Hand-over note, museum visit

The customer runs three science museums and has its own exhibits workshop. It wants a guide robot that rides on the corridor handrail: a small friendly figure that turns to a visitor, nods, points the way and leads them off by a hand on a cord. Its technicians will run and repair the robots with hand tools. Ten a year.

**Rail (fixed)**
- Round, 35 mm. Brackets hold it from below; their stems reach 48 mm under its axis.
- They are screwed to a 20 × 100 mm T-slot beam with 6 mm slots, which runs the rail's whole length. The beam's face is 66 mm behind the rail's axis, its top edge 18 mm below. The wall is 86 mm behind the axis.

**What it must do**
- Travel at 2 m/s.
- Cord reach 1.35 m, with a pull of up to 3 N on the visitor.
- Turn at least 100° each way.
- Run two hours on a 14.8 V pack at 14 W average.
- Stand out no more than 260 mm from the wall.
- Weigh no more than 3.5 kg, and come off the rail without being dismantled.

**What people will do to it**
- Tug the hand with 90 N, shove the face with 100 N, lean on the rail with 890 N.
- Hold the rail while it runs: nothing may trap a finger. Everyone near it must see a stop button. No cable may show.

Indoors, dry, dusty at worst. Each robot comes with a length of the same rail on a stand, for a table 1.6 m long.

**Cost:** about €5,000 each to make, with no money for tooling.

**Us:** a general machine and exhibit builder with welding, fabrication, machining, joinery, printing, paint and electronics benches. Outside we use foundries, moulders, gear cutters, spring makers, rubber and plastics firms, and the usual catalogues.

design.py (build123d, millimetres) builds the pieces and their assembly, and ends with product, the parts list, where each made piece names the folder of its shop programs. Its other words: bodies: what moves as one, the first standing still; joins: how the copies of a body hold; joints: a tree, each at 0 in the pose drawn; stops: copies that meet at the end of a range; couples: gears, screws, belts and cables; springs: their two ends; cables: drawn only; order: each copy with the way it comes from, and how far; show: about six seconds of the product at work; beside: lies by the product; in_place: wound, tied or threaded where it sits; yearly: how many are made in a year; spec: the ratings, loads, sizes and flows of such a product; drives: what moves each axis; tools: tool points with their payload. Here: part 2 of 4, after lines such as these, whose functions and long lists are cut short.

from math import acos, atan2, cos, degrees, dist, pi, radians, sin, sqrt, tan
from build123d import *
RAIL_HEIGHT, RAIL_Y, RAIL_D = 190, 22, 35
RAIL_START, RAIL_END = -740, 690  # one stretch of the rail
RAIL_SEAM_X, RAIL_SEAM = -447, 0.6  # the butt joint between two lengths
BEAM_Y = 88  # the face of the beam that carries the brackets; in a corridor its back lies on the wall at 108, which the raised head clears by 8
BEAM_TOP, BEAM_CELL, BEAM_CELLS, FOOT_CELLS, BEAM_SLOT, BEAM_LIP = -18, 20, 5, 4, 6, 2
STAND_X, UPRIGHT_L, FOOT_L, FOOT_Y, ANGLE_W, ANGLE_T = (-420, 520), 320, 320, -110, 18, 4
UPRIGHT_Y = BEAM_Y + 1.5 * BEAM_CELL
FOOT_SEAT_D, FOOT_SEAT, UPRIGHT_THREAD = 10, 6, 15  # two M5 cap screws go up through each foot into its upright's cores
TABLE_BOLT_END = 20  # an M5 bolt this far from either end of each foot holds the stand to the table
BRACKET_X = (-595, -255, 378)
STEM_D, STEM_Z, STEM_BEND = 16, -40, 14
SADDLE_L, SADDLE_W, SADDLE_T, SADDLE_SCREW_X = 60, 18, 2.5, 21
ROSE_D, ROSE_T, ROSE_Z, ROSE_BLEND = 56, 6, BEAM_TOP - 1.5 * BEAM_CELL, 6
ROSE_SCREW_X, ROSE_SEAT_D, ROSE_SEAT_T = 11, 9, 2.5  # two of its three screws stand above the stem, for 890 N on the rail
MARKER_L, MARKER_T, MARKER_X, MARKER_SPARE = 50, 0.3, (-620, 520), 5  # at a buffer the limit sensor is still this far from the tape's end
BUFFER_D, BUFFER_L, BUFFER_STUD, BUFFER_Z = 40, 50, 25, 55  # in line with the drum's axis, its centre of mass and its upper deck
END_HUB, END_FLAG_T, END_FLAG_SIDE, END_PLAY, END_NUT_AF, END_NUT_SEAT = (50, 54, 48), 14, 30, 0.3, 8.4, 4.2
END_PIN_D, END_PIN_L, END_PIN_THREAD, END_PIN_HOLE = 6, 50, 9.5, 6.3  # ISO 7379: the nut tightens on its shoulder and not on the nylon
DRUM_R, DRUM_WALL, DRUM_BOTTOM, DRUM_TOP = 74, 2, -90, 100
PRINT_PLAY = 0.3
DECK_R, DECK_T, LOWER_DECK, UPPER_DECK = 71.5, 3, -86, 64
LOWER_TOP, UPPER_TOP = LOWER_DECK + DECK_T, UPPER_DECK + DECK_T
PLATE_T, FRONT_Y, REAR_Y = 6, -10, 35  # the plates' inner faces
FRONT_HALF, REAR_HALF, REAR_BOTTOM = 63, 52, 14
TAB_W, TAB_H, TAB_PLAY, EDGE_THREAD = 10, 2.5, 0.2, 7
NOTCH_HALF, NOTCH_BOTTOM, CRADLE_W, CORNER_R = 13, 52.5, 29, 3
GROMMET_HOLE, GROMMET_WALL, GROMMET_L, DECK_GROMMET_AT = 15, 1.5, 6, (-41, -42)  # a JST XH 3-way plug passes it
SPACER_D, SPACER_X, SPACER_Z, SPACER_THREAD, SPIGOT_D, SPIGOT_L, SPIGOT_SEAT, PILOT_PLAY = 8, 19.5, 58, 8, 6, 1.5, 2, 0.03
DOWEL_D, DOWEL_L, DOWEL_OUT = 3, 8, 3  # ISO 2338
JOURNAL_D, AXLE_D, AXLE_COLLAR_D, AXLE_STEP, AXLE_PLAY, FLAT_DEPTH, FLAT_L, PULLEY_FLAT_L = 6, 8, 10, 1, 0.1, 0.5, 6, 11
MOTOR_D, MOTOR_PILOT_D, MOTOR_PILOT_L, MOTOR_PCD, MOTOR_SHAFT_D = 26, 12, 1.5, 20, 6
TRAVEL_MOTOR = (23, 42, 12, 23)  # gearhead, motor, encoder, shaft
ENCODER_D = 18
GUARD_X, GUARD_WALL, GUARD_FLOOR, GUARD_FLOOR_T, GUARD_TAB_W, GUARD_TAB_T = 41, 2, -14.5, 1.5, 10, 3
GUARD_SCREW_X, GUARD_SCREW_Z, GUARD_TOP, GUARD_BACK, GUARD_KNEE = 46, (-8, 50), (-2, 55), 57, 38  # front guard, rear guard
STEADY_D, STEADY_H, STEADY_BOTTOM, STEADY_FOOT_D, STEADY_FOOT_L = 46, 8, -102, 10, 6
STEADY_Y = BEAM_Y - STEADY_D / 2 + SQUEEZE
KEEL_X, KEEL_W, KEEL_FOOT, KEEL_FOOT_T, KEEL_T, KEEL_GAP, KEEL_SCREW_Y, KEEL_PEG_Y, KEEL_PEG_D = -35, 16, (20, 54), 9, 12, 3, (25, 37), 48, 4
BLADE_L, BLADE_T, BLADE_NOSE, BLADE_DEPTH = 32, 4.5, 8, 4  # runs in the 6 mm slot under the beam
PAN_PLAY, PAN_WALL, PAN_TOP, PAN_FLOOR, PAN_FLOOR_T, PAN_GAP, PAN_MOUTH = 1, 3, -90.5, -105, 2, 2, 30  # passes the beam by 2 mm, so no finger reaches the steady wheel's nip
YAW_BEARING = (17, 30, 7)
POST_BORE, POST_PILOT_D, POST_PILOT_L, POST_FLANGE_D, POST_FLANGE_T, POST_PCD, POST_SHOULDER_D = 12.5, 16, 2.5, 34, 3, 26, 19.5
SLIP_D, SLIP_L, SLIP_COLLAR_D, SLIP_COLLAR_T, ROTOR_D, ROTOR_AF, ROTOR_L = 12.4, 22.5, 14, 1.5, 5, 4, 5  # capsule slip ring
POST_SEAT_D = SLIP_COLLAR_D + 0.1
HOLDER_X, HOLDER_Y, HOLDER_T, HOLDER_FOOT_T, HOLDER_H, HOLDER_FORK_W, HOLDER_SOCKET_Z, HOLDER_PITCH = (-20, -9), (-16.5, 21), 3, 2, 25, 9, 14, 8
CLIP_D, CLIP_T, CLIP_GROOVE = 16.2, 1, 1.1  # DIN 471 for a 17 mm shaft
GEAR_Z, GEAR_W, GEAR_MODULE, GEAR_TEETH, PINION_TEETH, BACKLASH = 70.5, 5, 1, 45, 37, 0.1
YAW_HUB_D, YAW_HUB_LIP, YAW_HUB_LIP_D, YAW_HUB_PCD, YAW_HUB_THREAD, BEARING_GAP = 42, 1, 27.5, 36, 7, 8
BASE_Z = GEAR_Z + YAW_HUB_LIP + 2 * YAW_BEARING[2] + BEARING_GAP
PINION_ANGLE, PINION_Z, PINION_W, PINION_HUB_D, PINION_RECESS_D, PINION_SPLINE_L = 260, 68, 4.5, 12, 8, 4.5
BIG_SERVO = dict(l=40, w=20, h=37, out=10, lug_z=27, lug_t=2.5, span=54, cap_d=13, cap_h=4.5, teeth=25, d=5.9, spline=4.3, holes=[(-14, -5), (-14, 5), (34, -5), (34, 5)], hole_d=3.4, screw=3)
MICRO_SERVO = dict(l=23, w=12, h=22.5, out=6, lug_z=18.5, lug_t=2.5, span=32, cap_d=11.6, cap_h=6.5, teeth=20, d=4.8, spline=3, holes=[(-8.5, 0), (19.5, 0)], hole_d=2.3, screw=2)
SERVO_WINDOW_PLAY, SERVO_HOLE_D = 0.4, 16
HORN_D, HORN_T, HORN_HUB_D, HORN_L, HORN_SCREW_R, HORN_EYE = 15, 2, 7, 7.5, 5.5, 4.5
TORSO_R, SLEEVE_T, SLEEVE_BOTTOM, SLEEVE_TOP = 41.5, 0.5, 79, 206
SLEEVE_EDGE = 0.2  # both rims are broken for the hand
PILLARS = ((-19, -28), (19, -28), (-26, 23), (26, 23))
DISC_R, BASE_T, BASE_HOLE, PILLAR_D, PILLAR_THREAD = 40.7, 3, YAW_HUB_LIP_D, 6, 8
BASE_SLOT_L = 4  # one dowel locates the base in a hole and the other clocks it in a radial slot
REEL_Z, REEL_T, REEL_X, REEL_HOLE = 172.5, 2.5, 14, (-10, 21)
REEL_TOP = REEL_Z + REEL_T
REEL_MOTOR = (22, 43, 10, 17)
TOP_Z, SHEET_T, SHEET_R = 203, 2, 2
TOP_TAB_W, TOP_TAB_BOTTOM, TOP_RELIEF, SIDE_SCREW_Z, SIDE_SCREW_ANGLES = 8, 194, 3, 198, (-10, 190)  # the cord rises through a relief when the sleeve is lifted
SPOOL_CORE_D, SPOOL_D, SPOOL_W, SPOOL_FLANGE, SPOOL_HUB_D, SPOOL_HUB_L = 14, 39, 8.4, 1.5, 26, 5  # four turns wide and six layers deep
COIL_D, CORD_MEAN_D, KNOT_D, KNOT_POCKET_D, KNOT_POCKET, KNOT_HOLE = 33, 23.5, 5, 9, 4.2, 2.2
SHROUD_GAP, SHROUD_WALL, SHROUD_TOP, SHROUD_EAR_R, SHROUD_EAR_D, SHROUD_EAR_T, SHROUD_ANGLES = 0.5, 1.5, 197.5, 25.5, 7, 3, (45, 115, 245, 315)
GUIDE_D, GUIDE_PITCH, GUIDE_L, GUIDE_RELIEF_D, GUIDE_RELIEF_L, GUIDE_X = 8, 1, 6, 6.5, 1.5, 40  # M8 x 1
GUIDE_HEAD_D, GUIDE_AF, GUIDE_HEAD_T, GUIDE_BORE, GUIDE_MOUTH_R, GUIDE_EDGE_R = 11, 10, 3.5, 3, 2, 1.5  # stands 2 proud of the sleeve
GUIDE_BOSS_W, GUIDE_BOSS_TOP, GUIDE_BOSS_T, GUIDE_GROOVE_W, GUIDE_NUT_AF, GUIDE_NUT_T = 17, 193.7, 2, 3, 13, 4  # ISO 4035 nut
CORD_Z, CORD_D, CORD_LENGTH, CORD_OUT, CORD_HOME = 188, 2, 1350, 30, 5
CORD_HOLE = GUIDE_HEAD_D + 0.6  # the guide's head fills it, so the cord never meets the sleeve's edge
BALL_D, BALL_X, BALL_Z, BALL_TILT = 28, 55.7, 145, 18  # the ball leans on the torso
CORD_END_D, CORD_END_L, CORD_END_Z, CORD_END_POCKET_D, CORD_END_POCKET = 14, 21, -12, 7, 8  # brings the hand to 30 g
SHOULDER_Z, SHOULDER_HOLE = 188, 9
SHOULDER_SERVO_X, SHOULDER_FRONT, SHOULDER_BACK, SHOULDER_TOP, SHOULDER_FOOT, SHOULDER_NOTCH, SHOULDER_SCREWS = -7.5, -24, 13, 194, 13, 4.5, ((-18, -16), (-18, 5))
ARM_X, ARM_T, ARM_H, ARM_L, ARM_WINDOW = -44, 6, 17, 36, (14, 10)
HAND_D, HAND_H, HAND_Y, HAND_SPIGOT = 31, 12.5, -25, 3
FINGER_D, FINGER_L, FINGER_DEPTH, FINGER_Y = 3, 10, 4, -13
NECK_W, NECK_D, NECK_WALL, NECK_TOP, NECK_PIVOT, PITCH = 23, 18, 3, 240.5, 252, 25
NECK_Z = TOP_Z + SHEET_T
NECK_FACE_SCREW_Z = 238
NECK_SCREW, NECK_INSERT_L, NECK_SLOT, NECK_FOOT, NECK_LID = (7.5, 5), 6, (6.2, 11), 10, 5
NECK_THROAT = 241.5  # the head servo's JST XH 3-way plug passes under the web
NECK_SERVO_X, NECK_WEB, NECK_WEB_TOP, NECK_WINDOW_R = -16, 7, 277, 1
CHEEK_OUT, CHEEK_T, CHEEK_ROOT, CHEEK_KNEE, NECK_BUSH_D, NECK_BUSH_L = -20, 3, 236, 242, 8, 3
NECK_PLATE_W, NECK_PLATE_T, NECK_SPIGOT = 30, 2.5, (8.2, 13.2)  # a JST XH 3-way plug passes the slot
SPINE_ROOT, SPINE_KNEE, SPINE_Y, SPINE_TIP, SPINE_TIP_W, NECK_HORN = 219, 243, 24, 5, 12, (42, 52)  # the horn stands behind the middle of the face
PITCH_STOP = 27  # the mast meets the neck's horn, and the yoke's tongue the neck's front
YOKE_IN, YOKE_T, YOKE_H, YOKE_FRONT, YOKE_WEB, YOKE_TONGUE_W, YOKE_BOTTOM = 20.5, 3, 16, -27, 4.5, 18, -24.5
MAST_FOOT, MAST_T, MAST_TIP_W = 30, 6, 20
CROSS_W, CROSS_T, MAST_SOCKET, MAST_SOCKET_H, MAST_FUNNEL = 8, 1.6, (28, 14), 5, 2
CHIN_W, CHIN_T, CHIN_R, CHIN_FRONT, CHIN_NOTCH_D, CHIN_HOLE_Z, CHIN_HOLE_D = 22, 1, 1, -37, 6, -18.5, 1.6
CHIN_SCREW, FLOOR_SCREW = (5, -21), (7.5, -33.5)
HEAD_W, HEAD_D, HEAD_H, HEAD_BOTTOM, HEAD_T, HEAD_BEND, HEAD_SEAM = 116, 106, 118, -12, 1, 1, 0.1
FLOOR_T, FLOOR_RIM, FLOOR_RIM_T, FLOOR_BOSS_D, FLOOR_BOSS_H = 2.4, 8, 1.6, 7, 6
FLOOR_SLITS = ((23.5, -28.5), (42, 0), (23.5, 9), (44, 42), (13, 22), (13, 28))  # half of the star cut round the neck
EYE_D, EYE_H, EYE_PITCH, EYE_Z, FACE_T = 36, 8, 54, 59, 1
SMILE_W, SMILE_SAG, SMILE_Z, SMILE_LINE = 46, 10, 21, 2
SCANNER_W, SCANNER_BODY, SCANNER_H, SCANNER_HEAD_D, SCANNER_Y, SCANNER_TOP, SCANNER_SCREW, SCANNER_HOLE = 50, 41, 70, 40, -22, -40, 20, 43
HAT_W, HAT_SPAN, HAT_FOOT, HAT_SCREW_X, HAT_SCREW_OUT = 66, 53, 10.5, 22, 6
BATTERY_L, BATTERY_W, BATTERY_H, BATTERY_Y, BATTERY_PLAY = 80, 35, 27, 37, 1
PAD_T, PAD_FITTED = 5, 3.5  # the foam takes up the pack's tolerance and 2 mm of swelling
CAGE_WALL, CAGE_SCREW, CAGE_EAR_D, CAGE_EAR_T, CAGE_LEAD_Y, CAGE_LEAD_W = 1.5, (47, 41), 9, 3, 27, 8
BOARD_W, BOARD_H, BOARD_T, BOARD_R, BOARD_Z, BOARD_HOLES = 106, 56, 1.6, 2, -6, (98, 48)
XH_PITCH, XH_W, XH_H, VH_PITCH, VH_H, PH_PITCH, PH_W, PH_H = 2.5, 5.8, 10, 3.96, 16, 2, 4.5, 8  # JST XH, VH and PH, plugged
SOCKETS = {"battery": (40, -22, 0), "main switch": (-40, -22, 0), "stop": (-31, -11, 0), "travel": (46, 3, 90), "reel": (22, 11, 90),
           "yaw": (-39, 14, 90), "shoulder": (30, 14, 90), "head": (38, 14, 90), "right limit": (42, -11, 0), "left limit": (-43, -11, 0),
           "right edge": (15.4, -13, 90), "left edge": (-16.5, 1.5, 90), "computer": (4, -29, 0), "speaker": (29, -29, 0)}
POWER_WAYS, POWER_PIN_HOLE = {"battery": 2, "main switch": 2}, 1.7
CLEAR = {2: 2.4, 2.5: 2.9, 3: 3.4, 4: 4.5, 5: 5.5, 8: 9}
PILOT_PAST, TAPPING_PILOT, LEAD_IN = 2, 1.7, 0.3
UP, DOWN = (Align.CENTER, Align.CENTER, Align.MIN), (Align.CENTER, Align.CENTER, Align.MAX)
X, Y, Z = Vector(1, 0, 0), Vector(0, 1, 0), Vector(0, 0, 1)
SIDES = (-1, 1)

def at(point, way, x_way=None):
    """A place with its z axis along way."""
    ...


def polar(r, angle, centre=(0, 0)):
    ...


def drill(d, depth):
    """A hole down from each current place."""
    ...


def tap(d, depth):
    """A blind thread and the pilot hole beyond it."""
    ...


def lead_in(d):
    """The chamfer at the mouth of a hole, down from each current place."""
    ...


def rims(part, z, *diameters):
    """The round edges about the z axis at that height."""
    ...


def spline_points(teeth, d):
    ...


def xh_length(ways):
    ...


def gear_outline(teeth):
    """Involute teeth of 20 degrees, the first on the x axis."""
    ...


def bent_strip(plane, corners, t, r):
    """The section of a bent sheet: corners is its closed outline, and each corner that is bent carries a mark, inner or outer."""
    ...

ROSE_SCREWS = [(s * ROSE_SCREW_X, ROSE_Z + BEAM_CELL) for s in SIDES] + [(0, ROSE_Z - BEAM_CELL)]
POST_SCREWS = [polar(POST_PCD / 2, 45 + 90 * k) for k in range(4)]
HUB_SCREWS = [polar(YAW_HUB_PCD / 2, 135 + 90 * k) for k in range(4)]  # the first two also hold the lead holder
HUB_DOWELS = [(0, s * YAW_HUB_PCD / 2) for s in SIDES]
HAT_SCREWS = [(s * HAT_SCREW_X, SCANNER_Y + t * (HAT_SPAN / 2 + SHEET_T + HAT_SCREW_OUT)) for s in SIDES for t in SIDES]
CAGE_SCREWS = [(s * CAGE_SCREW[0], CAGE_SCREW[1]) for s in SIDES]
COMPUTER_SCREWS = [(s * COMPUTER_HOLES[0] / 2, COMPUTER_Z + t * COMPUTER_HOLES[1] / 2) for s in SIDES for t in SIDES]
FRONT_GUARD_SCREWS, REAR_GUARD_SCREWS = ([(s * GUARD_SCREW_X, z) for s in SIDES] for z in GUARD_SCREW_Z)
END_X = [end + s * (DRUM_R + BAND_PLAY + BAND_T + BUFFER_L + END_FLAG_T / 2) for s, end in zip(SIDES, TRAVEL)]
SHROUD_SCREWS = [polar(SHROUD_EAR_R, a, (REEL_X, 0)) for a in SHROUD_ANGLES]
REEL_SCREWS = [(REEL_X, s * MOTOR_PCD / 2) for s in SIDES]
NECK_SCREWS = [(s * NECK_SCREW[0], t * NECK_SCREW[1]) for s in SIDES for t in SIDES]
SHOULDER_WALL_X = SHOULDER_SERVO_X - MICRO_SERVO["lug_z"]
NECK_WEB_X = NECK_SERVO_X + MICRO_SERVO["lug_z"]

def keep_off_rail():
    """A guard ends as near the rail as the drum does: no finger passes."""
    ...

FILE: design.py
def make_front_guard():
    """A trough under and round the fixed rollers."""
    depth, height = RAIL_Y - FRONT_Y, GUARD_TOP[0] - GUARD_FLOOR
    corner = (Align.CENTER, Align.MIN, Align.MIN)
    with BuildPart() as guard:
        with Locations((0, FRONT_Y, GUARD_FLOOR)):
            Box(2 * GUARD_X, depth, height, align=corner)
            Box(2 * (GUARD_X + GUARD_TAB_W), GUARD_TAB_T, height, align=corner)
        with Locations((0, FRONT_Y, GUARD_FLOOR + GUARD_FLOOR_T)):
            Box(2 * (GUARD_X - GUARD_WALL), depth, height, align=corner, mode=Mode.SUBTRACT)
        keep_off_rail()
        with Locations([at((x, FRONT_Y, z), -Y) for x, z in FRONT_GUARD_SCREWS]):
            drill(CLEAR[3], GUARD_TAB_T)
    return guard.part


def make_rear_guard():
    """A trough under the sprung rollers."""
    plate, under = REAR_Y + PLATE_T, REAR_BOTTOM - PRINT_PLAY
    with BuildPart() as guard:
        with BuildSketch(Plane.YZ):
            Polygon((RAIL_Y, GUARD_FLOOR), (GUARD_BACK, GUARD_FLOOR), (GUARD_BACK, GUARD_KNEE), (plate + GUARD_TAB_T, GUARD_TOP[1]), (plate, GUARD_TOP[1]), (plate, under), (RAIL_Y, under), align=None)
        extrude(amount=GUARD_X, both=True)
        with BuildSketch(Plane.XZ):
            with Locations((0, GUARD_FLOOR + GUARD_FLOOR_T)):
                Rectangle(2 * (GUARD_X - GUARD_WALL), DRUM_TOP, align=(Align.CENTER, Align.MIN))
        extrude(amount=DRUM_R, both=True, mode=Mode.SUBTRACT)
        keep_off_rail()
        with Locations([at((x, plate + GUARD_TAB_T, z), Y, X) for x, z in REAR_GUARD_SCREWS]):
            Box(GUARD_TAB_W, GUARD_TAB_W, GUARD_TAB_T, align=DOWN)
            drill(CLEAR[3], GUARD_TAB_T)
    return guard.part


def make_keel():
    """Hangs from the lower deck and reaches under the beam; its blade, 0.75 mm clear of each lip of the slot, holds the robot upright against a push."""
    (front, back), slot, under = KEEL_FOOT, BEAM_Y + BEAM_CELL / 2, BEAM_TOP - BEAM_CELLS * BEAM_CELL
    toe, knee, heel = under - KEEL_GAP, STEADY_BOTTOM, LOWER_DECK - KEEL_FOOT_T
    slant, mitre = knee - toe, KEEL_T * tan(radians(22.5))
    with BuildPart() as keel:
        with BuildSketch(Plane.YZ):
            Polygon((front, LOWER_DECK), (back, LOWER_DECK), (back, knee), (back + slant, toe), (slot + BLADE_T / 2, toe), (slot + BLADE_T / 2, toe - KEEL_T), (back + slant - mitre, toe - KEEL_T),
                    (back - KEEL_T, knee - mitre), (back - KEEL_T, heel), (front, heel), align=None)
        extrude(amount=KEEL_W / 2, both=True)
        with BuildSketch(Plane.XY.offset(toe - KEEL_T)):  # both noses lead it into the slot and over the joints of a long beam
            with Locations((0, slot)):
                half = [(BLADE_L / 2 - BLADE_NOSE, -BLADE_T / 2), (BLADE_L / 2, -0.75), (BLADE_L / 2, 0.75), (BLADE_L / 2 - BLADE_NOSE, BLADE_T / 2)]
                Polygon(*half, *[(-x, -y) for x, y in half], align=None)
        extrude(amount=KEEL_T + KEEL_GAP + BLADE_DEPTH)
        pan, pocket = (-KEEL_X, STEADY_Y), STEADY_D / 2 + PAN_PLAY
        with BuildSketch(Plane.XY.offset(PAN_FLOOR - PAN_FLOOR_T)):  # a pan under and round the steady wheel
            with Locations(pan):
                Circle(pocket + PAN_WALL)
                Rectangle(2 * (pocket + PAN_WALL), STEADY_D, align=(Align.CENTER, Align.MIN))
            with Locations((0, back)):
                Rectangle(pan[0], KEEL_T, align=(Align.MIN, Align.MAX))
            with Locations((pan[0], BEAM_Y - PAN_GAP)):
                Rectangle(2 * STEADY_D, STEADY_D, align=(Align.CENTER, Align.MIN), mode=Mode.SUBTRACT)
            fillet(vertices().group_by(Axis.Y)[-1], 2)
        extrude(amount=PAN_TOP - PAN_FLOOR + PAN_FLOOR_T)
        with BuildSketch(Plane.XY.offset(PAN_FLOOR)):
            with Locations(pan):
                Circle(pocket)
                Rectangle(PAN_MOUTH, STEADY_D, align=(Align.CENTER, Align.MIN))
        extrude(amount=PAN_TOP - PAN_FLOOR, mode=Mode.SUBTRACT)
        with Locations((0, KEEL_PEG_Y, LOWER_DECK)):
            Cylinder(KEEL_PEG_D / 2, TAB_H, align=UP)
        chamfer(keel.edges().group_by(Axis.Z)[-1], 0.5)
        with Locations([(0, y, LOWER_DECK) for y in KEEL_SCREW_Y]):
            drill(CLEAR[4], KEEL_FOOT_T)
    return keel.part


# ======== Body yaw
POST_SHOULDER, POST_CLIP, POST_H = GEAR_Z + YAW_HUB_LIP - UPPER_TOP, BASE_Z - UPPER_TOP, BASE_Z + BASE_T - UPPER_TOP


def make_yaw_post():
    """Hollow, for the slip ring; z = 0 stands on the deck."""
    with BuildPart() as post:
        Cylinder(POST_PILOT_D / 2 - 0.02, POST_PILOT_L, align=DOWN)
        for d, height in ((POST_FLANGE_D, POST_FLANGE_T), (POST_SHOULDER_D, POST_SHOULDER), (YAW_BEARING[0], POST_H)):
            Cylinder(d / 2, height, align=UP)
        Hole(POST_BORE / 2)
        with Locations((0, 0, POST_H)):  # the slip ring's collar lies flush
            drill(POST_SEAT_D, SLIP_COLLAR_T)
        chamfer(rims(post, POST_H, YAW_BEARING[0], POST_SEAT_D) + rims(post, -POST_PILOT_L, POST_PILOT_D - 0.04, POST_BORE), 0.4)
        with BuildSketch(Plane.XZ):
            with Locations((CLIP_D / 2, POST_CLIP)):
                Rectangle(1, CLIP_GROOVE, align=Align.MIN)
        revolve(axis=Axis.Z, mode=Mode.SUBTRACT)
        with Locations(POST_SCREWS):
            Hole(1.5)
    return post.part


YAW_HUB_H = BASE_Z - GEAR_Z


def make_yaw_hub():
    with BuildPart() as hub:
        extrude(gear_outline(GEAR_TEETH), GEAR_W)
        Cylinder(YAW_HUB_D / 2, YAW_HUB_H, align=UP)
        Hole(YAW_HUB_LIP_D / 2)
        with Locations((0, 0, YAW_HUB_H)):
            drill(YAW_BEARING[1], YAW_HUB_H - YAW_HUB_LIP)
        chamfer(rims(hub, YAW_HUB_H, YAW_HUB_D, YAW_BEARING[1]), 0.4)
        with Locations([(x, y, YAW_HUB_H) for x, y in HUB_SCREWS]):
            tap(3, YAW_HUB_THREAD)
        with Locations([(x, y, YAW_HUB_H) for x, y in HUB_DOWELS]):
            drill(DOWEL_D, DOWEL_L - DOWEL_OUT + 1)
            lead_in(DOWEL_D)
    return hub.part


def make_bearing_spacer():
    with BuildPart() as ring:
        Cylinder(YAW_BEARING[1] / 2 - 0.1, BEARING_GAP, align=UP)
        Hole(YAW_HUB_LIP_D / 2)
    return ring.part


PINION_H = GEAR_Z + PINION_W - PINION_Z


def make_yaw_pinion():
    with BuildPart() as pinion:
        extrude(Plane.XY.offset(PINION_H - PINION_W) * gear_outline(PINION_TEETH), PINION_W)
        Cylinder(PINION_HUB_D / 2, PINION_H, align=UP)
        with BuildSketch():  # 25-tooth servo spline
            Polygon(*spline_points(BIG_SERVO["teeth"], BIG_SERVO["d"] + 0.04), align=None)
        extrude(amount=PINION_H, mode=Mode.SUBTRACT)
        with Locations((0, 0, PINION_H)):
            drill(PINION_RECESS_D, PINION_H - PINION_SPLINE_L)
    return pinion.part


# ======== Torso
def make_torso_sleeve():
    with BuildPart() as sleeve:
        Cylinder(TORSO_R, SLEEVE_TOP - SLEEVE_BOTTOM, align=UP)
        Hole(TORSO_R - SLEEVE_T)
        chamfer(rims(sleeve, 0, 2 * TORSO_R) + rims(sleeve, SLEEVE_TOP - SLEEVE_BOTTOM, 2 * TORSO_R), SLEEVE_EDGE)
        for d, angle, z in SLEEVE_HOLES:
            with Locations(at((*polar(TORSO_R, angle), z - SLEEVE_BOTTOM), polar(1, angle))):
                drill(d, 2)
    return sleeve.part


SLEEVE_HOLES = [(CORD_HOLE, 0, CORD_Z), (SHOULDER_HOLE, 180, SHOULDER_Z)] + [(CLEAR[2], a, SIDE_SCREW_Z) for a in SIDE_SCREW_ANGLES]


def make_torso_base():
    with BuildPart() as base:
        with BuildSketch():
            Circle(DISC_R)
            Circle(BASE_HOLE / 2, mode=Mode.SUBTRACT)
            with Locations(*PILLARS, *HUB_SCREWS):
                Circle(CLEAR[3] / 2, mode=Mode.SUBTRACT)
        extrude(amount=BASE_T)
        with BuildSketch():
            with Locations(HUB_DOWELS[0]):
                Circle((DOWEL_D + PILOT_PLAY) / 2)
            with Locations(HUB_DOWELS[1]):
                SlotOverall(BASE_SLOT_L, DOWEL_D + PILOT_PLAY, rotation=90)
        extrude(amount=BASE_T, mode=Mode.SUBTRACT)
        chamfer(base.edges(Select.LAST).group_by(Axis.Z)[0], LEAD_IN)
    return base.part


INLINE_WAYS = (6, 3, 3)  # reel, shoulder, head


def make_lead_holder():
    """Its fork turns the slip ring's rotor, and its wall holds the sockets for the figure's three leads."""
    (wall, toe), (front, back) = HOLDER_X, HOLDER_Y
    with BuildPart() as holder:
        with BuildSketch():
            with Locations((wall, front)):
                Rectangle(toe - wall, back - front, align=Align.MIN)
            with Locations(HUB_SCREWS[:2]):
                Circle(CLEAR[3] / 2, mode=Mode.SUBTRACT)
        extrude(amount=HOLDER_FOOT_T)
        with BuildSketch(Plane.XY.offset(HOLDER_FOOT_T)):
            with Locations((wall, 0)):
                Rectangle(ROTOR_D / 2 - wall, HOLDER_FORK_W, align=(Align.MIN, Align.CENTER))
            Rectangle(ROTOR_D + 1, ROTOR_AF + PRINT_PLAY, mode=Mode.SUBTRACT)
        extrude(amount=HOLDER_T)
        with BuildSketch(Plane.YZ.offset(wall)):
            with Locations((-HOLDER_FORK_W / 2 - 1, 0)):
                Rectangle(back + HOLDER_FORK_W / 2 + 1, HOLDER_H, align=Align.MIN)
        extrude(amount=HOLDER_T)
        with BuildSketch(Plane.YZ.offset(wall)):
            for k, ways in enumerate(INLINE_WAYS):
                with Locations((k * HOLDER_PITCH, HOLDER_SOCKET_Z)):
                    Rectangle(XH_W + PRINT_PLAY, xh_length(ways) + PRINT_PLAY)
        extrude(amount=HOLDER_T, mode=Mode.SUBTRACT)
    return holder.part


def make_torso_pillar():
    length = REEL_Z - BASE_Z - BASE_T
    with BuildPart() as rod:
        Cylinder(PILLAR_D / 2, length, align=UP)
        chamfer(rod.edges().filter_by(GeomType.CIRCLE), LEAD_IN)
        with Locations((0, 0, length), at((0, 0, 0), -Z)):
            tap(3, PILLAR_THREAD)
    return rod.part


REEL_THREADS = SHROUD_SCREWS + list(SHOULDER_SCREWS)


def make_reel_plate():
    with BuildPart() as plate:
        with BuildSketch():
            Circle(DISC_R - 0.7)
            for d, places in ((CLEAR[3], list(PILLARS) + REEL_SCREWS), (MOTOR_PILOT_D + 0.2, [(REEL_X, 0)]), (GROMMET_HOLE, [REEL_HOLE]), (2.5, REEL_THREADS)):
                with Locations(places):
                    Circle(d / 2, mode=Mode.SUBTRACT)
        extrude(amount=REEL_T)
    return plate.part


TOP_BEND_R = DISC_R - SHEET_T - SHEET_R
SPIGOT_SLOT = [size + 2 * PRINT_PLAY for size in NECK_SPIGOT]

def top_plate_flat():
    """The top plate between its two bends."""
    with BuildSketch() as flat:
        Circle(DISC_R)
        for angle in SIDE_SCREW_ANGLES:
            with Locations(polar(DISC_R, angle)):
                Rectangle(2 * (DISC_R - TOP_BEND_R + 1), TOP_TAB_W + 2 * TOP_RELIEF, rotation=angle, mode=Mode.SUBTRACT)
            with Locations(polar(TOP_BEND_R - 1, angle)):
                Rectangle(2, TOP_TAB_W, rotation=angle)
        with Locations(*PILLARS, *NECK_SCREWS):
            Circle(CLEAR[3] / 2, mode=Mode.SUBTRACT)
        RectangleRounded(*SPIGOT_SLOT, 2, mode=Mode.SUBTRACT)
    return flat.sketch


def make_torso_top():
    root, inner, low = TOP_BEND_R - 1, DISC_R - SHEET_T, TOP_TAB_BOTTOM - TOP_Z
    with BuildPart() as top:
        extrude(top_plate_flat(), SHEET_T)
        for angle in SIDE_SCREW_ANGLES:  # tabs for the sleeve's screws
            tab = [(root, 0), (inner, 0, "inner"), (inner, low), (DISC_R, low), (DISC_R, SHEET_T, "outer"), (root, SHEET_T)]
            extrude(bent_strip(Plane.XZ.rotated((0, 0, angle)), tab, SHEET_T, SHEET_R), TOP_TAB_W / 2, both=True)
            with Locations(at((*polar(DISC_R, angle), SIDE_SCREW_Z - TOP_Z), polar(1, angle))):
                drill(2, SHEET_T)
    return top.part


def make_neck_plate():
    """Backs the top plate under the neck's four screws."""
    with BuildPart() as plate:
        with BuildSketch():
            RectangleRounded(NECK_PLATE_W, NECK_PLATE_W, CORNER_R)
            RectangleRounded(*SPIGOT_SLOT, 2, mode=Mode.SUBTRACT)
            with Locations(NECK_SCREWS):
                Circle(CLEAR[3] / 2, mode=Mode.SUBTRACT)
        extrude(amount=NECK_PLATE_T)
    return plate.part


SPOOL_BED = SPOOL_HUB_L + SPOOL_FLANGE
SPOOL_H = SPOOL_BED + SPOOL_W + SPOOL_FLANGE
SPOOL_Z = CORD_Z - SPOOL_BED - SPOOL_W / 2
KNOT_HOLE_Z = SPOOL_H - SPOOL_FLANGE - KNOT_HOLE / 2 - 0.3


def make_spool():
    with BuildPart() as spool:
        Cylinder(SPOOL_CORE_D / 2, SPOOL_H, align=UP)
        Cylinder(SPOOL_HUB_D / 2, SPOOL_HUB_L, align=UP)
        with Locations((0, 0, SPOOL_HUB_L), (0, 0, SPOOL_H - SPOOL_FLANGE)):
            Cylinder(SPOOL_D / 2, SPOOL_FLANGE, align=UP)
        Hole(MOTOR_SHAFT_D / 2)
        chamfer(rims(spool, 0, MOTOR_SHAFT_D), 0.5)
        with Locations(at((SPOOL_HUB_D / 2, 0, SPOOL_HUB_L / 2), X)):
            drill(3, SPOOL_HUB_D / 2)
        with Locations((0, 0, SPOOL_H)):  # the cord's knot lies in this pocket, on the axis
            drill(KNOT_POCKET_D, KNOT_POCKET)
        with Locations(at((-SPOOL_CORE_D / 2, 0, KNOT_HOLE_Z), -X)):
            drill(KNOT_HOLE, SPOOL_CORE_D / 2)
    return spool.part


def make_spool_shroud():
    inner = SPOOL_D / 2 + SHROUD_GAP
    with BuildPart() as shroud:
        Cylinder(inner + SHROUD_WALL, SHROUD_TOP - REEL_TOP, align=UP)
        with BuildSketch():
            for angle in SHROUD_ANGLES:
                SlotCenterPoint(polar(inner, angle), polar(SHROUD_EAR_R, angle), SHROUD_EAR_D)
            with Locations([polar(SHROUD_EAR_R, a) for a in SHROUD_ANGLES]):
                Circle(CLEAR[2.5] / 2, mode=Mode.SUBTRACT)
        extrude(amount=SHROUD_EAR_T)
        with BuildSketch():  # a buttress for the cord guide
            with Locations((GUIDE_X - REEL_X, 0)):
                Rectangle(2 * GUIDE_L, GUIDE_BOSS_W, align=(Align.MAX, Align.CENTER))
            chamfer(vertices().group_by(Axis.X)[-1], 1)
        extrude(amount=GUIDE_BOSS_TOP - REEL_TOP)
        mouth = Plane((GUIDE_X - REEL_X, 0, CORD_Z - REEL_TOP), Z, X)
        with BuildSketch(mouth):  # with the guide out, the cord rises in the groove and the sleeve lifts
            Circle((GUIDE_D + PRINT_PLAY) / 2)
            Rectangle(GUIDE_D, GUIDE_GROOVE_W, align=(Align.MIN, Align.CENTER))
        extrude(amount=-GUIDE_BOSS_T, mode=Mode.SUBTRACT)
        with BuildSketch(mouth.offset(-GUIDE_BOSS_T)):  # its nut goes in from inside
            RegularPolygon((GUIDE_NUT_AF + PRINT_PLAY) / 2, 6, major_radius=False)
        extrude(amount=-2 * GUIDE_NUT_T, mode=Mode.SUBTRACT)
        Cylinder(inner, SHROUD_TOP - SHROUD_WALL - REEL_TOP, align=UP, mode=Mode.SUBTRACT)  # its lid keeps the head's lead off the spool
    return shroud.part


def make_cord_guide():
    """An eyelet that is screwed in through the sleeve; z = 0 is the underside of its head."""
    with BuildPart() as guide:
        Cylinder(GUIDE_HEAD_D / 2, GUIDE_HEAD_T, align=UP)
        Cylinder(GUIDE_RELIEF_D / 2, GUIDE_RELIEF_L, align=DOWN)
        with Locations((0, 0, -GUIDE_RELIEF_L)):
            Cylinder(GUIDE_D / 2, GUIDE_L - GUIDE_RELIEF_L, align=DOWN)
        Hole(GUIDE_BORE / 2)
        fillet(rims(guide, GUIDE_HEAD_T, GUIDE_BORE), GUIDE_MOUTH_R)
        fillet(rims(guide, GUIDE_HEAD_T, GUIDE_HEAD_D) + rims(guide, -GUIDE_L, GUIDE_BORE), GUIDE_EDGE_R)
        chamfer(rims(guide, -GUIDE_L, GUIDE_D), 0.6)
        with BuildSketch():  # flats for a 10 mm spanner
            Circle(GUIDE_HEAD_D)
            RegularPolygon(GUIDE_AF / 2, 6, major_radius=False, mode=Mode.SUBTRACT)
        extrude(amount=GUIDE_HEAD_T, mode=Mode.SUBTRACT)
    return guide.part


def make_shoulder_bracket():
    """The origin lies under the servo's lugs, on the reel plate."""
    height, servo = SHOULDER_TOP - REEL_TOP, MICRO_SERVO
    section = [(0, 0, "outer"), (SHOULDER_FOOT, 0), (SHOULDER_FOOT, SHEET_T), (SHEET_T, SHEET_T, "inner"), (SHEET_T, height), (0, height)]
    with BuildPart() as bracket:
        extrude(bent_strip(Plane.XZ.offset(-SHOULDER_BACK), section, SHEET_T, SHEET_R), SHOULDER_BACK - SHOULDER_FRONT, dir=-Y)
        with BuildSketch(Plane.YZ):
            with Locations((servo["out"] - servo["l"] / 2, 0)):  # open at the top, so that the servo drops in with its lead on, and run right through the bend
                Rectangle(servo["l"] + SERVO_WINDOW_PLAY, height, align=(Align.CENTER, Align.MIN))
            with Locations([(-along, SHOULDER_Z - REEL_TOP) for along, _ in servo["holes"]]):
                Circle(1)
        extrude(amount=SHOULDER_NOTCH, mode=Mode.SUBTRACT)
        with Locations([(x - SHOULDER_WALL_X, y, SHEET_T) for x, y in SHOULDER_SCREWS]):
            drill(CLEAR[2.5], SHEET_T)
    return bracket.part


def make_right_arm():
    """The shoulder is the z axis; the arm points along x, and y is its upper edge's way."""
    with BuildPart() as arm:
        with BuildSketch():
            Circle(ARM_H / 2)
            Rectangle(ARM_L, ARM_H, align=(Align.MIN, Align.CENTER))
            with Locations((-HAND_Y, 0)):
                RectangleRounded(*ARM_WINDOW, 1, mode=Mode.SUBTRACT)
            Circle(HORN_EYE / 2, mode=Mode.SUBTRACT)
            with Locations([(s * HORN_SCREW_R, 0) for s in SIDES]):
                Circle(CLEAR[2] / 2, mode=Mode.SUBTRACT)
        extrude(amount=ARM_T)
        with Locations(at((-FINGER_Y, ARM_H / 2, ARM_T / 2), Y)):
            drill(FINGER_D + 0.1, FINGER_DEPTH)
    return arm.part


def make_right_hand():
    with BuildPart() as hand:
        with BuildSketch(Plane.XZ):
            Ellipse(HAND_D / 2, HAND_H)
            Rectangle(HAND_D, HAND_D, align=Align.MIN, mode=Mode.INTERSECT)
        revolve(axis=Axis.Z)
        fillet(rims(hand, 0, HAND_D), 1.2)
        with BuildSketch():  # spigot in the arm's window
            RectangleRounded(ARM_WINDOW[0] - PRINT_PLAY, ARM_WINDOW[1] - PRINT_PLAY, 1.2)
        extrude(amount=-HAND_SPIGOT)
        chamfer(hand.edges().group_by(Axis.Z)[0], 0.5)
    return hand.part


def make_finger():
    with BuildPart() as finger:
        Cylinder(FINGER_D / 2, FINGER_L, align=UP)
        chamfer(finger.edges().sort_by(Axis.Z)[-1], 0.6)
    return finger.part


def make_ball_hand():
    with BuildPart() as ball:
        Sphere(BALL_D / 2)
        Hole(KNOT_HOLE / 2 + PRINT_PLAY / 2)
        chamfer(ball.edges().filter_by(GeomType.CIRCLE).sort_by(Axis.Z)[-1], 0.8)
        with Locations((0, 0, CORD_END_Z + CORD_END_L)):  # the cord end goes in from below, so the ball is captive on the cord
            drill(CORD_END_D + PRINT_PLAY, BALL_D)
    return ball.part


def make_cord_end():
    """The cord passes through it and is knotted in its pocket. Its weight keeps the cord taut on the spool."""
    with BuildPart() as end:
        Cylinder(CORD_END_D / 2, CORD_END_L, align=UP)
        Hole(KNOT_HOLE / 2)
        Cylinder(CORD_END_POCKET_D / 2, CORD_END_POCKET, align=UP, mode=Mode.SUBTRACT)
        chamfer(rims(end, 0, CORD_END_D, CORD_END_POCKET_D) + rims(end, CORD_END_L, CORD_END_D, KNOT_HOLE), 0.5)
    return end.part


# ======== Neck and head
def make_neck_post():
    half, inner, servo, window = NECK_W / 2, NECK_W / 2 - NECK_WALL, MICRO_SERVO, (MICRO_SERVO["w"] + SERVO_WINDOW_PLAY) / 2
    top, root, knee, pivot, cheek, web = NECK_TOP - NECK_Z, CHEEK_ROOT - NECK_Z, CHEEK_KNEE - NECK_Z, NECK_PIVOT - NECK_Z, CHEEK_OUT + CHEEK_T, NECK_WEB_X - NECK_WEB
    with BuildPart() as neck:
        with BuildSketch(Plane.XZ):  # the post, and the cheek for the head's pivot inside the head
            Polygon((-half, 0), (half, 0), (half, top), (-inner, top), (cheek, knee + 3), (cheek, pivot + 5), (CHEEK_OUT, pivot + 5), (CHEEK_OUT, knee), (-half, root), align=None)
        extrude(amount=NECK_D / 2, both=True)
        fillet(neck.edges().filter_by(Axis.Z).filter_by_position(Axis.Z, 0, root), 1.5)
        with BuildSketch():  # a spigot locates the neck and lines the slot in both plates
            RectangleRounded(*NECK_SPIGOT, 2)
        extrude(amount=-SHEET_T - NECK_PLATE_T)
        chamfer(neck.edges().group_by(Axis.Z)[0], LEAD_IN)
        with BuildSketch():
            RectangleRounded(*NECK_SLOT, 1)
        extrude(amount=NECK_FOOT, both=True, mode=Mode.SUBTRACT)
        with BuildSketch(Plane.YZ.offset(NECK_WEB_X)):  # the web that carries the servo
            with Locations((0, top)):
                Rectangle(NECK_D, NECK_WEB_TOP - NECK_TOP, align=(Align.CENTER, Align.MIN))
            with Locations((window, pivot + servo["l"] / 2 - servo["out"])):  # open to the front: the servo slides in with its lead on
                RectangleRounded(2 * NECK_D, servo["l"] + SERVO_WINDOW_PLAY, NECK_WINDOW_R, align=(Align.MAX, Align.CENTER), mode=Mode.SUBTRACT)
            with Locations([(0, pivot + along) for along, _ in servo["holes"]]):
                Circle(TAPPING_PILOT / 2, mode=Mode.SUBTRACT)
        extrude(amount=-NECK_WEB)
        with BuildSketch(Plane.XZ):  # the way for the servo's lead
            Polygon((-inner, NECK_FOOT), (inner, NECK_FOOT), (inner, top - NECK_LID), (web + NECK_WALL, top - NECK_LID), (web, NECK_THROAT - NECK_Z), (web, pivot),
                    (cheek, pivot), (cheek, knee + 1), (-inner - 1, root + 1), (-inner, root - NECK_LID), align=None)
        extrude(amount=NECK_D / 2 - NECK_WALL, both=True, mode=Mode.SUBTRACT)
        horn = [polar(along, 90 - PITCH_STOP, polar(MAST_T / 2, -PITCH_STOP, (0, pivot))) for along in NECK_HORN]  # the mast's back lies on it at the stop
        with BuildSketch(Plane.YZ):  # a spine as wide as the neck rises behind the servo to the horn
            Polygon((window, SPINE_ROOT - NECK_Z), (NECK_D / 2, SPINE_ROOT - NECK_Z), (SPINE_Y, SPINE_KNEE - NECK_Z), polar(SPINE_TIP, -PITCH_STOP, horn[1]), horn[1], horn[0],
                    polar(MAST_FOOT - 1, 90 - PITCH_STOP, polar(MAST_T / 2 + 0.5, -PITCH_STOP, (0, pivot))), (window, NECK_WEB_TOP - NECK_Z), align=None)
        extrude(amount=half, both=True)
        with BuildSketch(Plane.XZ.offset(-window)):  # the back wall ties the cheek to the spine
            Polygon((cheek, knee), (-half, top), (-half, pivot + 5), (cheek, pivot + 5), align=None)
        extrude(amount=NECK_D / 2 - window, dir=Y)
        with BuildSketch(Plane.XZ):
            for s in SIDES:
                Polygon((s * half, NECK_WEB_TOP - NECK_Z), (s * half, horn[1][1]), (s * SPINE_TIP_W / 2, horn[1][1]), align=None)
        extrude(amount=HEAD_D, dir=Y, mode=Mode.SUBTRACT)
        with Locations(at((0, -NECK_D / 2, NECK_FACE_SCREW_Z - NECK_Z), -Y)):
            drill(TAPPING_PILOT, NECK_D / 2)
        with Locations(at((CHEEK_OUT, 0, pivot), -X)):
            drill(4, CHEEK_T)
        with Locations([at((x, y, 0), -Z) for x, y in NECK_SCREWS]):
            drill(4, NECK_INSERT_L + 1)
    return neck.part


def make_neck_bush():
    with BuildPart() as bush:
        Cylinder(NECK_BUSH_D / 2, NECK_BUSH_L, align=UP)
        chamfer(rims(bush, NECK_BUSH_L, NECK_BUSH_D), LEAD_IN)
        Hole(1.6)
    return bush.part


HEAD_CEILING = HEAD_BOTTOM + HEAD_H - HEAD_T
MAST_TOP = HEAD_CEILING - PRINT_PLAY


def make_head_plate():
    """Lies on the ceiling at z = 0; the four walls centre its arms, and a funnel catches the mast."""
    slot = (MAST_TIP_W + 2 * PRINT_PLAY, MAST_T + 2 * PRINT_PLAY)
    with BuildPart() as plate:
        with BuildSketch():
            Rectangle(HEAD_W - 2 * (HEAD_T + PRINT_PLAY), CROSS_W)
            Rectangle(CROSS_W, HEAD_D - 2 * (HEAD_T + PRINT_PLAY))
        extrude(amount=CROSS_T)
        chamfer([e for e in plate.edges().group_by(Axis.Z)[0] if abs(e.length - CROSS_W) < 1e-4], HEAD_BEND)
        with BuildSketch():
            RectangleRounded(*MAST_SOCKET, 2)
        extrude(amount=MAST_SOCKET_H)
        Box(*slot, MAST_SOCKET_H, align=UP, mode=Mode.SUBTRACT)
        chamfer(plate.faces().sort_by(Axis.Z)[-1].inner_wires()[0].edges(), MAST_FUNNEL)
    return plate.part


def make_head_yoke():
    outer = YOKE_IN + YOKE_T
    with BuildPart() as yoke:
        with BuildSketch(Plane.YZ):
            Circle(YOKE_H / 2)
            Rectangle(-YOKE_FRONT, YOKE_H, align=(Align.MAX, Align.CENTER))
        extrude(amount=outer, both=True)
        with BuildSketch():
            RectangleRounded(2 * YOKE_IN, -2 * (YOKE_FRONT + YOKE_WEB), 2)
        extrude(amount=YOKE_H, both=True, mode=Mode.SUBTRACT)
        with BuildSketch(Plane.XZ.offset(-YOKE_FRONT)):
            Rectangle(YOKE_TONGUE_W, -YOKE_BOTTOM, align=(Align.CENTER, Align.MAX))
            fillet(vertices().group_by(Axis.Y)[0], 3.5)
            with Locations([(s * CHIN_SCREW[0], CHIN_SCREW[1]) for s in SIDES]):
                Circle(TAPPING_PILOT / 2, mode=Mode.SUBTRACT)
        extrude(amount=-YOKE_WEB)
        with BuildSketch(Plane.YZ.offset(-outer), Plane.YZ.offset(YOKE_IN)):  # the arms rise to a mast, which carries the head at its crown
            Polygon((-YOKE_H / 2, 0), (YOKE_H / 2, 0), (MAST_T / 2, 1.5 * MAST_FOOT), (-MAST_T / 2, 1.5 * MAST_FOOT), align=None)
        extrude(amount=YOKE_T, dir=X)
        with BuildSketch(Plane.XZ):
            half = [(outer, MAST_FOOT), (outer, 1.5 * MAST_FOOT), (MAST_TIP_W / 2, MAST_TOP - MAST_SOCKET_H - 1), (MAST_TIP_W / 2, MAST_TOP)]
            Polygon(*half, *[(-x, z) for x, z in reversed(half)], align=None)
        extrude(amount=MAST_T / 2, both=True)
        chamfer(yoke.edges().group_by(Axis.Z)[-1], 1)
        for d, places in ((HORN_EYE, [at((outer, 0, 0), X)]), (CLEAR[2], [at((outer, s * HORN_SCREW_R, 0), X) for s in SIDES]), (NECK_BUSH_D + 0.4, [at((-outer, 0, 0), -X)])):
            with Locations(places):
                drill(d, YOKE_T)
    return yoke.part


CHIN_BEND_Z = HEAD_BOTTOM - CHIN_T - CHIN_R


def chin_tab():
    """The half round tab of the head bracket, from the end of its bend."""
    with BuildSketch() as tab:
        Circle(CHIN_W / 2)
        Rectangle(CHIN_W, CHIN_W, align=(Align.CENTER, Align.MAX), mode=Mode.INTERSECT)
        for d, places in ((CHIN_NOTCH_D, [(0, -CHIN_W / 2 - 1)]), (CHIN_HOLE_D, [(0, CHIN_HOLE_Z - CHIN_BEND_Z)]), (CLEAR[2], [(s * CHIN_SCREW[0], CHIN_SCREW[1] - CHIN_BEND_Z) for s in SIDES])):
            with Locations(places):
                Circle(d / 2, mode=Mode.SUBTRACT)
    return tab.sketch


def make_head_bracket():
    front, under = YOKE_FRONT - CHIN_T, HEAD_BOTTOM - CHIN_T
    section = [(CHIN_FRONT, HEAD_BOTTOM), (CHIN_FRONT, under), (front, under, "inner"), (front, CHIN_BEND_Z - 1), (YOKE_FRONT, CHIN_BEND_Z - 1), (YOKE_FRONT, HEAD_BOTTOM, "outer")]
    with BuildPart() as bracket:
        extrude(bent_strip(Plane.YZ, section, CHIN_T, CHIN_R), CHIN_W / 2, both=True)
        split(bisect_by=Plane.XY.offset(CHIN_BEND_Z))
        extrude(Plane((0, YOKE_FRONT, CHIN_BEND_Z), X, -Y) * chin_tab(), CHIN_T, dir=-Y)
        with Locations([(s * FLOOR_SCREW[0], FLOOR_SCREW[1], HEAD_BOTTOM) for s in SIDES]):
            drill(CLEAR[2], CHIN_T)
    return bracket.part


HEAD_FOLD = HEAD_T + HEAD_BEND
HEAD_SIDE_W = HEAD_D - 2 * (HEAD_T + HEAD_SEAM)


def make_head_shell():
    """One sheet: the top with four walls folded down and cemented at the corners. The origin is the middle of its open bottom."""
    with BuildPart() as shell:
        for plane, half, length, width in ((Plane.YZ, HEAD_D / 2, HEAD_W - 2 * HEAD_FOLD, HEAD_W), (Plane.XZ, HEAD_W / 2, HEAD_D - 2 * HEAD_FOLD, HEAD_SIDE_W)):
            inner, under = half - HEAD_T, HEAD_H - HEAD_T
            section = [(-half, 0), (-inner, 0), (-inner, under, "inner"), (inner, under, "inner"), (inner, 0), (half, 0), (half, HEAD_H, "outer"), (-half, HEAD_H, "outer")]
            extrude(bent_strip(plane, section, HEAD_T, HEAD_BEND), length / 2, both=True)
            with BuildSketch(plane):  # below the fold the walls reach to the corners
                with Locations([(s * (half - HEAD_T / 2), 0) for s in SIDES]):
                    Rectangle(HEAD_T, HEAD_H - HEAD_FOLD, align=(Align.CENTER, Align.MIN))
            extrude(amount=width / 2, both=True)
    return shell.part


def make_head_floor():
    width, depth = HEAD_W - 2 * (HEAD_T + HEAD_SEAM), HEAD_SIDE_W
    with BuildPart() as floor:
        with BuildSketch():
            RectangleRounded(width, depth, 1)
        extrude(amount=FLOOR_RIM)
        with BuildSketch(Plane.XY.offset(FLOOR_T)):
            RectangleRounded(width - 2 * FLOOR_RIM_T, depth - 2 * FLOOR_RIM_T, 3)
        extrude(amount=FLOOR_RIM, mode=Mode.SUBTRACT)
        with BuildSketch():
            Polygon(*FLOOR_SLITS, *[(-x, y) for x, y in reversed(FLOOR_SLITS)], align=None)
        extrude(amount=FLOOR_T, mode=Mode.SUBTRACT)
        with Locations([(s * FLOOR_SCREW[0], FLOOR_SCREW[1]) for s in SIDES]):  # bosses for the inserts
            Cylinder(FLOOR_BOSS_D / 2, FLOOR_BOSS_H, align=UP)
            Hole(1.5)
    return floor.part


def make_eye():
    dome = ((EYE_D / 2) ** 2 + (EYE_H - FACE_T) ** 2) / (2 * (EYE_H - FACE_T))
    with BuildPart() as eye:
        with BuildSketch(Plane.XZ):
            with BuildLine():
                Polyline((0, EYE_H), (0, 0), (EYE_D / 2, 0), (EYE_D / 2, FACE_T))
                RadiusArc((EYE_D / 2, FACE_T), (0, EYE_H), -dome)
            make_face()
        revolve(axis=Axis.Z)
    return eye.part


def make_smile():
    with BuildPart() as smile:
        with BuildSketch():
            with BuildLine(mode=Mode.PRIVATE):
                line = ThreePointArc((-SMILE_W / 2, 0), (0, -SMILE_SAG), (SMILE_W / 2, 0))
            SlotArc(line, SMILE_LINE)
        extrude(amount=FACE_T, dir=Z)
    return smile.part


# ======== Mounts for the electrics
HAT_H = SCANNER_TOP - LOWER_TOP


def make_scanner_bracket():
    inner, outer, top = HAT_SPAN / 2, HAT_SPAN / 2 + SHEET_T, HAT_H + SHEET_T
    half = [(inner, HAT_H, "inner"), (inner, 0, "outer"), (outer + HAT_FOOT, 0), (outer + HAT_FOOT, SHEET_T), (outer, SHEET_T, "inner"), (outer, top, "outer")]
    with BuildPart() as hat:
        extrude(bent_strip(Plane.YZ, half + [(-c[0], *c[1:]) for c in reversed(half)], SHEET_T, SHEET_R), HAT_W / 2, both=True)
        with Locations(*[(x, y - SCANNER_Y, SHEET_T) for x, y in HAT_SCREWS], *[(s * SCANNER_SCREW, s * SCANNER_SCREW, top) for s in SIDES]):
            drill(CLEAR[3], SHEET_T)
        with Locations([at((x, -outer, z - LOWER_TOP), -Y) for x, z in COMPUTER_SCREWS]):
            drill(4.2, SHEET_T)
    return hat.part


def make_battery_cage():
    length, width, height = BATTERY_L + BATTERY_PLAY, BATTERY_W + BATTERY_PLAY, BATTERY_H + PAD_FITTED
    ears = [(x, y - BATTERY_Y) for x, y in CAGE_SCREWS]
    with BuildPart() as cage:
        with BuildSketch():
            RectangleRounded(length + 2 * CAGE_WALL, width + 2 * CAGE_WALL, 3)
        extrude(amount=height + CAGE_WALL)
        with BuildSketch():
            with Locations((0, ears[0][1])):
                SlotCenterToCenter(2 * CAGE_SCREW[0], CAGE_EAR_D)
            with Locations(ears):
                Circle(CLEAR[3] / 2, mode=Mode.SUBTRACT)
        extrude(amount=CAGE_EAR_T)
        with BuildSketch():
            RectangleRounded(length, width, 1.5)
        extrude(amount=height, mode=Mode.SUBTRACT)
        with BuildSketch():  # air for the cells
            with GridLocations(24, 0, 3, 1):
                RectangleRounded(16, 22, 3)
        extrude(amount=2 * BATTERY_H, mode=Mode.SUBTRACT)
        with Locations((0, CAGE_LEAD_Y - BATTERY_Y, 0)):  # slots for the two leads
            Box(2 * length, CAGE_LEAD_W, height - 1, align=UP, mode=Mode.SUBTRACT)
    return cage.part


def make_control_board():
    with BuildPart() as board:
        with BuildSketch():
            RectangleRounded(BOARD_W, BOARD_H, BOARD_R)
            with GridLocations(*BOARD_HOLES, 2, 2):
                Circle(1.6, mode=Mode.SUBTRACT)
            for name, ways in POWER_WAYS.items():
                x, z, turn = SOCKETS[name]
                with Locations(Location((x, z - BOARD_Z), turn)), GridLocations(VH_PITCH, 0, ways, 1):
                    Circle(POWER_PIN_HOLE / 2, mode=Mode.SUBTRACT)
        extrude(amount=BOARD_T)
    return board.part


def make_end_stop():
    """Slips over the rail and is bolted through it; the buffer goes on either face of its flag."""
    length, width, height = END_HUB
    with BuildPart() as stop:
        with BuildSketch(Plane.YZ):
            RectangleRounded(width, height, 8)
        extrude(amount=length / 2, both=True)
        with BuildSketch(Plane.YZ):
            with Locations((-RAIL_Y, BUFFER_Z)):
                Circle(BUFFER_D / 2)
            Polygon((-width / 2, height / 4), (width / 2, height / 4), (width / 2, END_FLAG_SIDE), polar(BUFFER_D / 2, 45, (-RAIL_Y, BUFFER_Z)), polar(BUFFER_D / 2, 195, (-RAIL_Y, BUFFER_Z)), align=None)
        extrude(amount=END_FLAG_T / 2, both=True)
        with Locations([at((s * length / 2, 0, 0), X * s) for s in SIDES]):
            drill(RAIL_D + 2 * END_PLAY, length)
            Cone(RAIL_D / 2 + END_PLAY, RAIL_D / 2 + END_PLAY + 1, 1, align=DOWN, mode=Mode.SUBTRACT)
        with Locations(at((0, -RAIL_Y, BUFFER_Z), X)):
            Hole(CLEAR[8] / 2)
        with Locations(at((0, 0, 0), Y)):
            Hole(END_PIN_HOLE / 2)
        with BuildSketch(Plane(origin=(0, width / 2, 0), x_dir=X, z_dir=-Y)):  # the nut is held from turning
            RegularPolygon(END_NUT_AF / 2, 6, major_radius=False)
        extrude(amount=END_NUT_SEAT, mode=Mode.SUBTRACT)
    return stop.part


# ======== Bought: the rail and its stand
def make_handrail():
    with BuildPart() as rail:
        with Locations(at((RAIL_START, 0, 0), X)):
            Cylinder(RAIL_D / 2, RAIL_END - RAIL_START, align=UP)
        with BuildSketch():
            with Locations([(x, RAIL_D / 2 - MARKER_T) for x in MARKER_X]):
                Rectangle(MARKER_L, 1, align=Align.MIN)
            with Locations((RAIL_SEAM_X, RAIL_D / 2 - MARKER_T)):
                Rectangle(RAIL_SEAM, 1, align=Align.MIN)
        revolve(axis=Axis.X, mode=Mode.SUBTRACT)
        with Locations([at((x + s * SADDLE_SCREW_X, 0, -RAIL_D / 2), -Z) for x in BRACKET_X for s in SIDES]):
            drill(2.2, 16)
        with Locations([at((x, RAIL_D / 2, 0), Y) for x in END_X]):  # for the end stops' bolts
            drill(END_PIN_HOLE, RAIL_D)
    return rail.part


def make_rail_buffer():
    """The steel base lies at z = 0."""
    with BuildPart() as buffer:
        Cylinder(BUFFER_D / 2, BUFFER_L, align=UP)
        fillet(rims(buffer, BUFFER_L, BUFFER_D), 2)
        Cylinder(4, BUFFER_STUD, align=DOWN)
    return buffer.part


def make_marker_tape():
    with BuildPart() as tape:
        Cylinder(RAIL_D / 2, MARKER_L, align=UP)
        Hole(RAIL_D / 2 - MARKER_T)
    return tape.part


def slot_profile(count, length):
    """A T-slot profile of 20 mm cells in a row along y."""
    cells = [(k - (count - 1) / 2) * BEAM_CELL for k in range(count)]
    mouth, lip = BEAM_CELL / 2, BEAM_CELL / 2 - BEAM_LIP
    slot = [(mouth, BEAM_SLOT / 2), (lip, BEAM_SLOT / 2), (lip, 5.5), (lip - 1.5, 5.5), (4, 3)]
    with BuildPart() as profile:
        with BuildSketch():
            Rectangle(BEAM_CELL, count * BEAM_CELL)
            with Locations([(0, y) for y in cells]):
                Circle(2.1, mode=Mode.SUBTRACT)
            with Locations([(0, y + BEAM_CELL / 2) for y in cells[:-1]]):
                Rectangle(14, 6, mode=Mode.SUBTRACT)
            with Locations([Location((0, y), a) for y in cells for a in (0, 180)] + [Location((0, cells[-1]), 90), Location((0, cells[0]), 270)]):
                Polygon(*[(u, -v) for u, v in slot], *reversed(slot), align=None, mode=Mode.SUBTRACT)
        extrude(amount=length)
    return profile.part


def make_wall_beam():
    return slot_profile(BEAM_CELLS, RAIL_END - RAIL_START)


def make_stand_foot():
    with BuildPart() as foot:
        add(slot_profile(FOOT_CELLS, FOOT_L))
        with Locations([at((-BEAM_CELL / 2, s * BEAM_CELL / 2, UPRIGHT_Y - FOOT_Y), -X) for s in SIDES]):
            drill(CLEAR[5], BEAM_CELL)
            drill(FOOT_SEAT_D, FOOT_SEAT)
        with Locations([at((-BEAM_CELL / 2, 0, z), -X) for z in (TABLE_BOLT_END, FOOT_L - TABLE_BOLT_END)]):  # for the bolts to the table
            drill(CLEAR[5], BEAM_CELL)
    return foot.part


def make_stand_upright():
    with BuildPart() as upright:
        add(slot_profile(2, UPRIGHT_L))
        with Locations([at((0, s * BEAM_CELL / 2, 0), -Z) for s in SIDES]):
            drill(5, UPRIGHT_THREAD)
    return upright.part


def make_stand_angle():
    with BuildPart() as angle:
        with BuildSketch(Plane.YZ):
            Polygon((0, 0), (0, BEAM_CELL), (-ANGLE_T, BEAM_CELL), (-ANGLE_T, ANGLE_T), (-BEAM_CELL, ANGLE_T), (-BEAM_CELL, 0), align=None)
        extrude(amount=ANGLE_W / 2, both=True)
        with Locations(ANGLE_SCREWS):
            drill(CLEAR[5], ANGLE_T)
    return angle.part


ANGLE_SCREWS = [at((0, -BEAM_CELL / 2, ANGLE_T), Z, X), at((0, -ANGLE_T, BEAM_CELL / 2 + 2), -Y, Z)]

def make_rail_bracket():
    reach, under = BEAM_Y - RAIL_Y, -RAIL_D / 2 - SADDLE_T
    with BuildPart() as bracket:
        with BuildSketch(Plane.XY.offset(under)):
            SlotOverall(SADDLE_L, SADDLE_W)
        extrude(amount=2 * SADDLE_T)
        with BuildLine(Plane.YZ):
            FilletPolyline((0, under), (0, STEM_Z), (reach - ROSE_T, STEM_Z), radius=STEM_BEND)
        with BuildSketch(Plane.XY.offset(under)):
            Circle(STEM_D / 2)
        sweep()
        with Locations(at((0, reach, ROSE_Z), -Y)):
            Cylinder(ROSE_D / 2, ROSE_T, align=UP)
        face = bracket.faces().filter_by(Axis.Y).filter_by_position(Axis.Y, reach - ROSE_T - 0.1, reach - ROSE_T + 0.1)[0]
        fillet(face.inner_wires()[0].edges(), ROSE_BLEND)
        Cylinder(RAIL_D / 2, 2 * SADDLE_L, rotation=(0, 90, 0), mode=Mode.SUBTRACT)
        with Locations([at((x, reach - ROSE_SEAT_T, z), -Y) for x, z in ROSE_SCREWS]):
            Cylinder(ROSE_SEAT_D / 2, ROSE_T + ROSE_BLEND, align=UP, mode=Mode.SUBTRACT)
            drill(CLEAR[5], ROSE_SEAT_T)
        with Locations([at((s * SADDLE_SCREW_X, 0, under), -Z) for s in SIDES]):
            CounterSinkHole(1.6, 3, 2 * SADDLE_T, 90)
    return bracket.part


def slot_nut(d):
    with BuildPart() as nut:
        Box(10, 8, 2, align=DOWN)
        Box(10, BEAM_SLOT - 0.2, 1.5, align=UP)
        Hole(d / 2)
    return nut.part


# ======== Bought: drives
def gearmotor(gearhead, motor, encoder, _):
    """The face lies at z = 0 and the shaft points up."""
    with BuildPart() as unit:
        Cylinder(MOTOR_PILOT_D / 2, MOTOR_PILOT_L, align=UP)
        for d, length in ((MOTOR_D, gearhead), (MOTOR_D - 1, gearhead + motor), (ENCODER_D, gearhead + motor + encoder)):
            Cylinder(d / 2, length, align=DOWN)
        with Locations((0, 0, MOTOR_PILOT_L)):
            drill(MOTOR_SHAFT_D + 0.05, 10)
        with Locations([(0, s * MOTOR_PCD / 2) for s in SIDES]):
            drill(3, 6)
    return unit.part


def motor_shaft(length):
    with BuildPart() as shaft:
        with Locations((0, 0, length)):
            Cylinder(MOTOR_SHAFT_D / 2 - 0.01, length + 10 - MOTOR_PILOT_L, align=DOWN)
        chamfer(shaft.edges().sort_by(Axis.Z)[-1], LEAD_IN)
        with Locations((MOTOR_SHAFT_D / 2 - FLAT_DEPTH, 0, length)):
            Box(2, MOTOR_SHAFT_D, 12, align=(Align.MIN, Align.CENTER, Align.MAX), mode=Mode.SUBTRACT)
    return shaft.part


def make_travel_motor():
    return gearmotor(*TRAVEL_MOTOR)


def make_travel_motor_shaft():
    return motor_shaft(TRAVEL_MOTOR[3])


def make_reel_motor():
    return gearmotor(*REEL_MOTOR)


def make_reel_motor_shaft():
    return motor_shaft(REEL_MOTOR[3])


def servo_case(s):
    """The bottom lies at z = 0 and the output is the z axis."""
    middle = s["l"] / 2 - s["out"]
    with BuildPart() as case:
        with Locations((middle, 0, 0)):
            Box(s["l"], s["w"], s["h"], align=UP)
        fillet(case.edges().filter_by(Axis.Z), 1)
        with BuildSketch(Plane.XY.offset(s["lug_z"])):
            with Locations((middle, 0)):
                RectangleRounded(s["span"], s["w"] - 1, 1)
            with Locations(s["holes"]):
                Circle(s["hole_d"] / 2, mode=Mode.SUBTRACT)
        extrude(amount=s["lug_t"])
        Cylinder(s["cap_d"] / 2, s["h"] + s["cap_h"] - 0.5, align=UP)
        with Locations((0, 0, s["h"] + s["cap_h"])):
            drill(s["d"] + 1.05, 5)
    return case.part


def servo_output(s):
    """z = 0 is the shoulder under the spline."""
    with BuildPart() as output:
        Cylinder(s["d"] / 2 + 0.5, 5, align=DOWN)
        with BuildSketch():
            Polygon(*spline_points(s["teeth"], s["d"]), align=None)
        extrude(amount=s["spline"])
        with Locations((0, 0, s["spline"])):
            drill(s["screw"], 7)
    return output.part


def make_yaw_servo():
    return servo_case(BIG_SERVO)


def make_yaw_servo_output():
    return servo_output(BIG_SERVO)


def make_micro_servo():
    return servo_case(MICRO_SERVO)


def make_micro_servo_output():
    return servo_output(MICRO_SERVO)
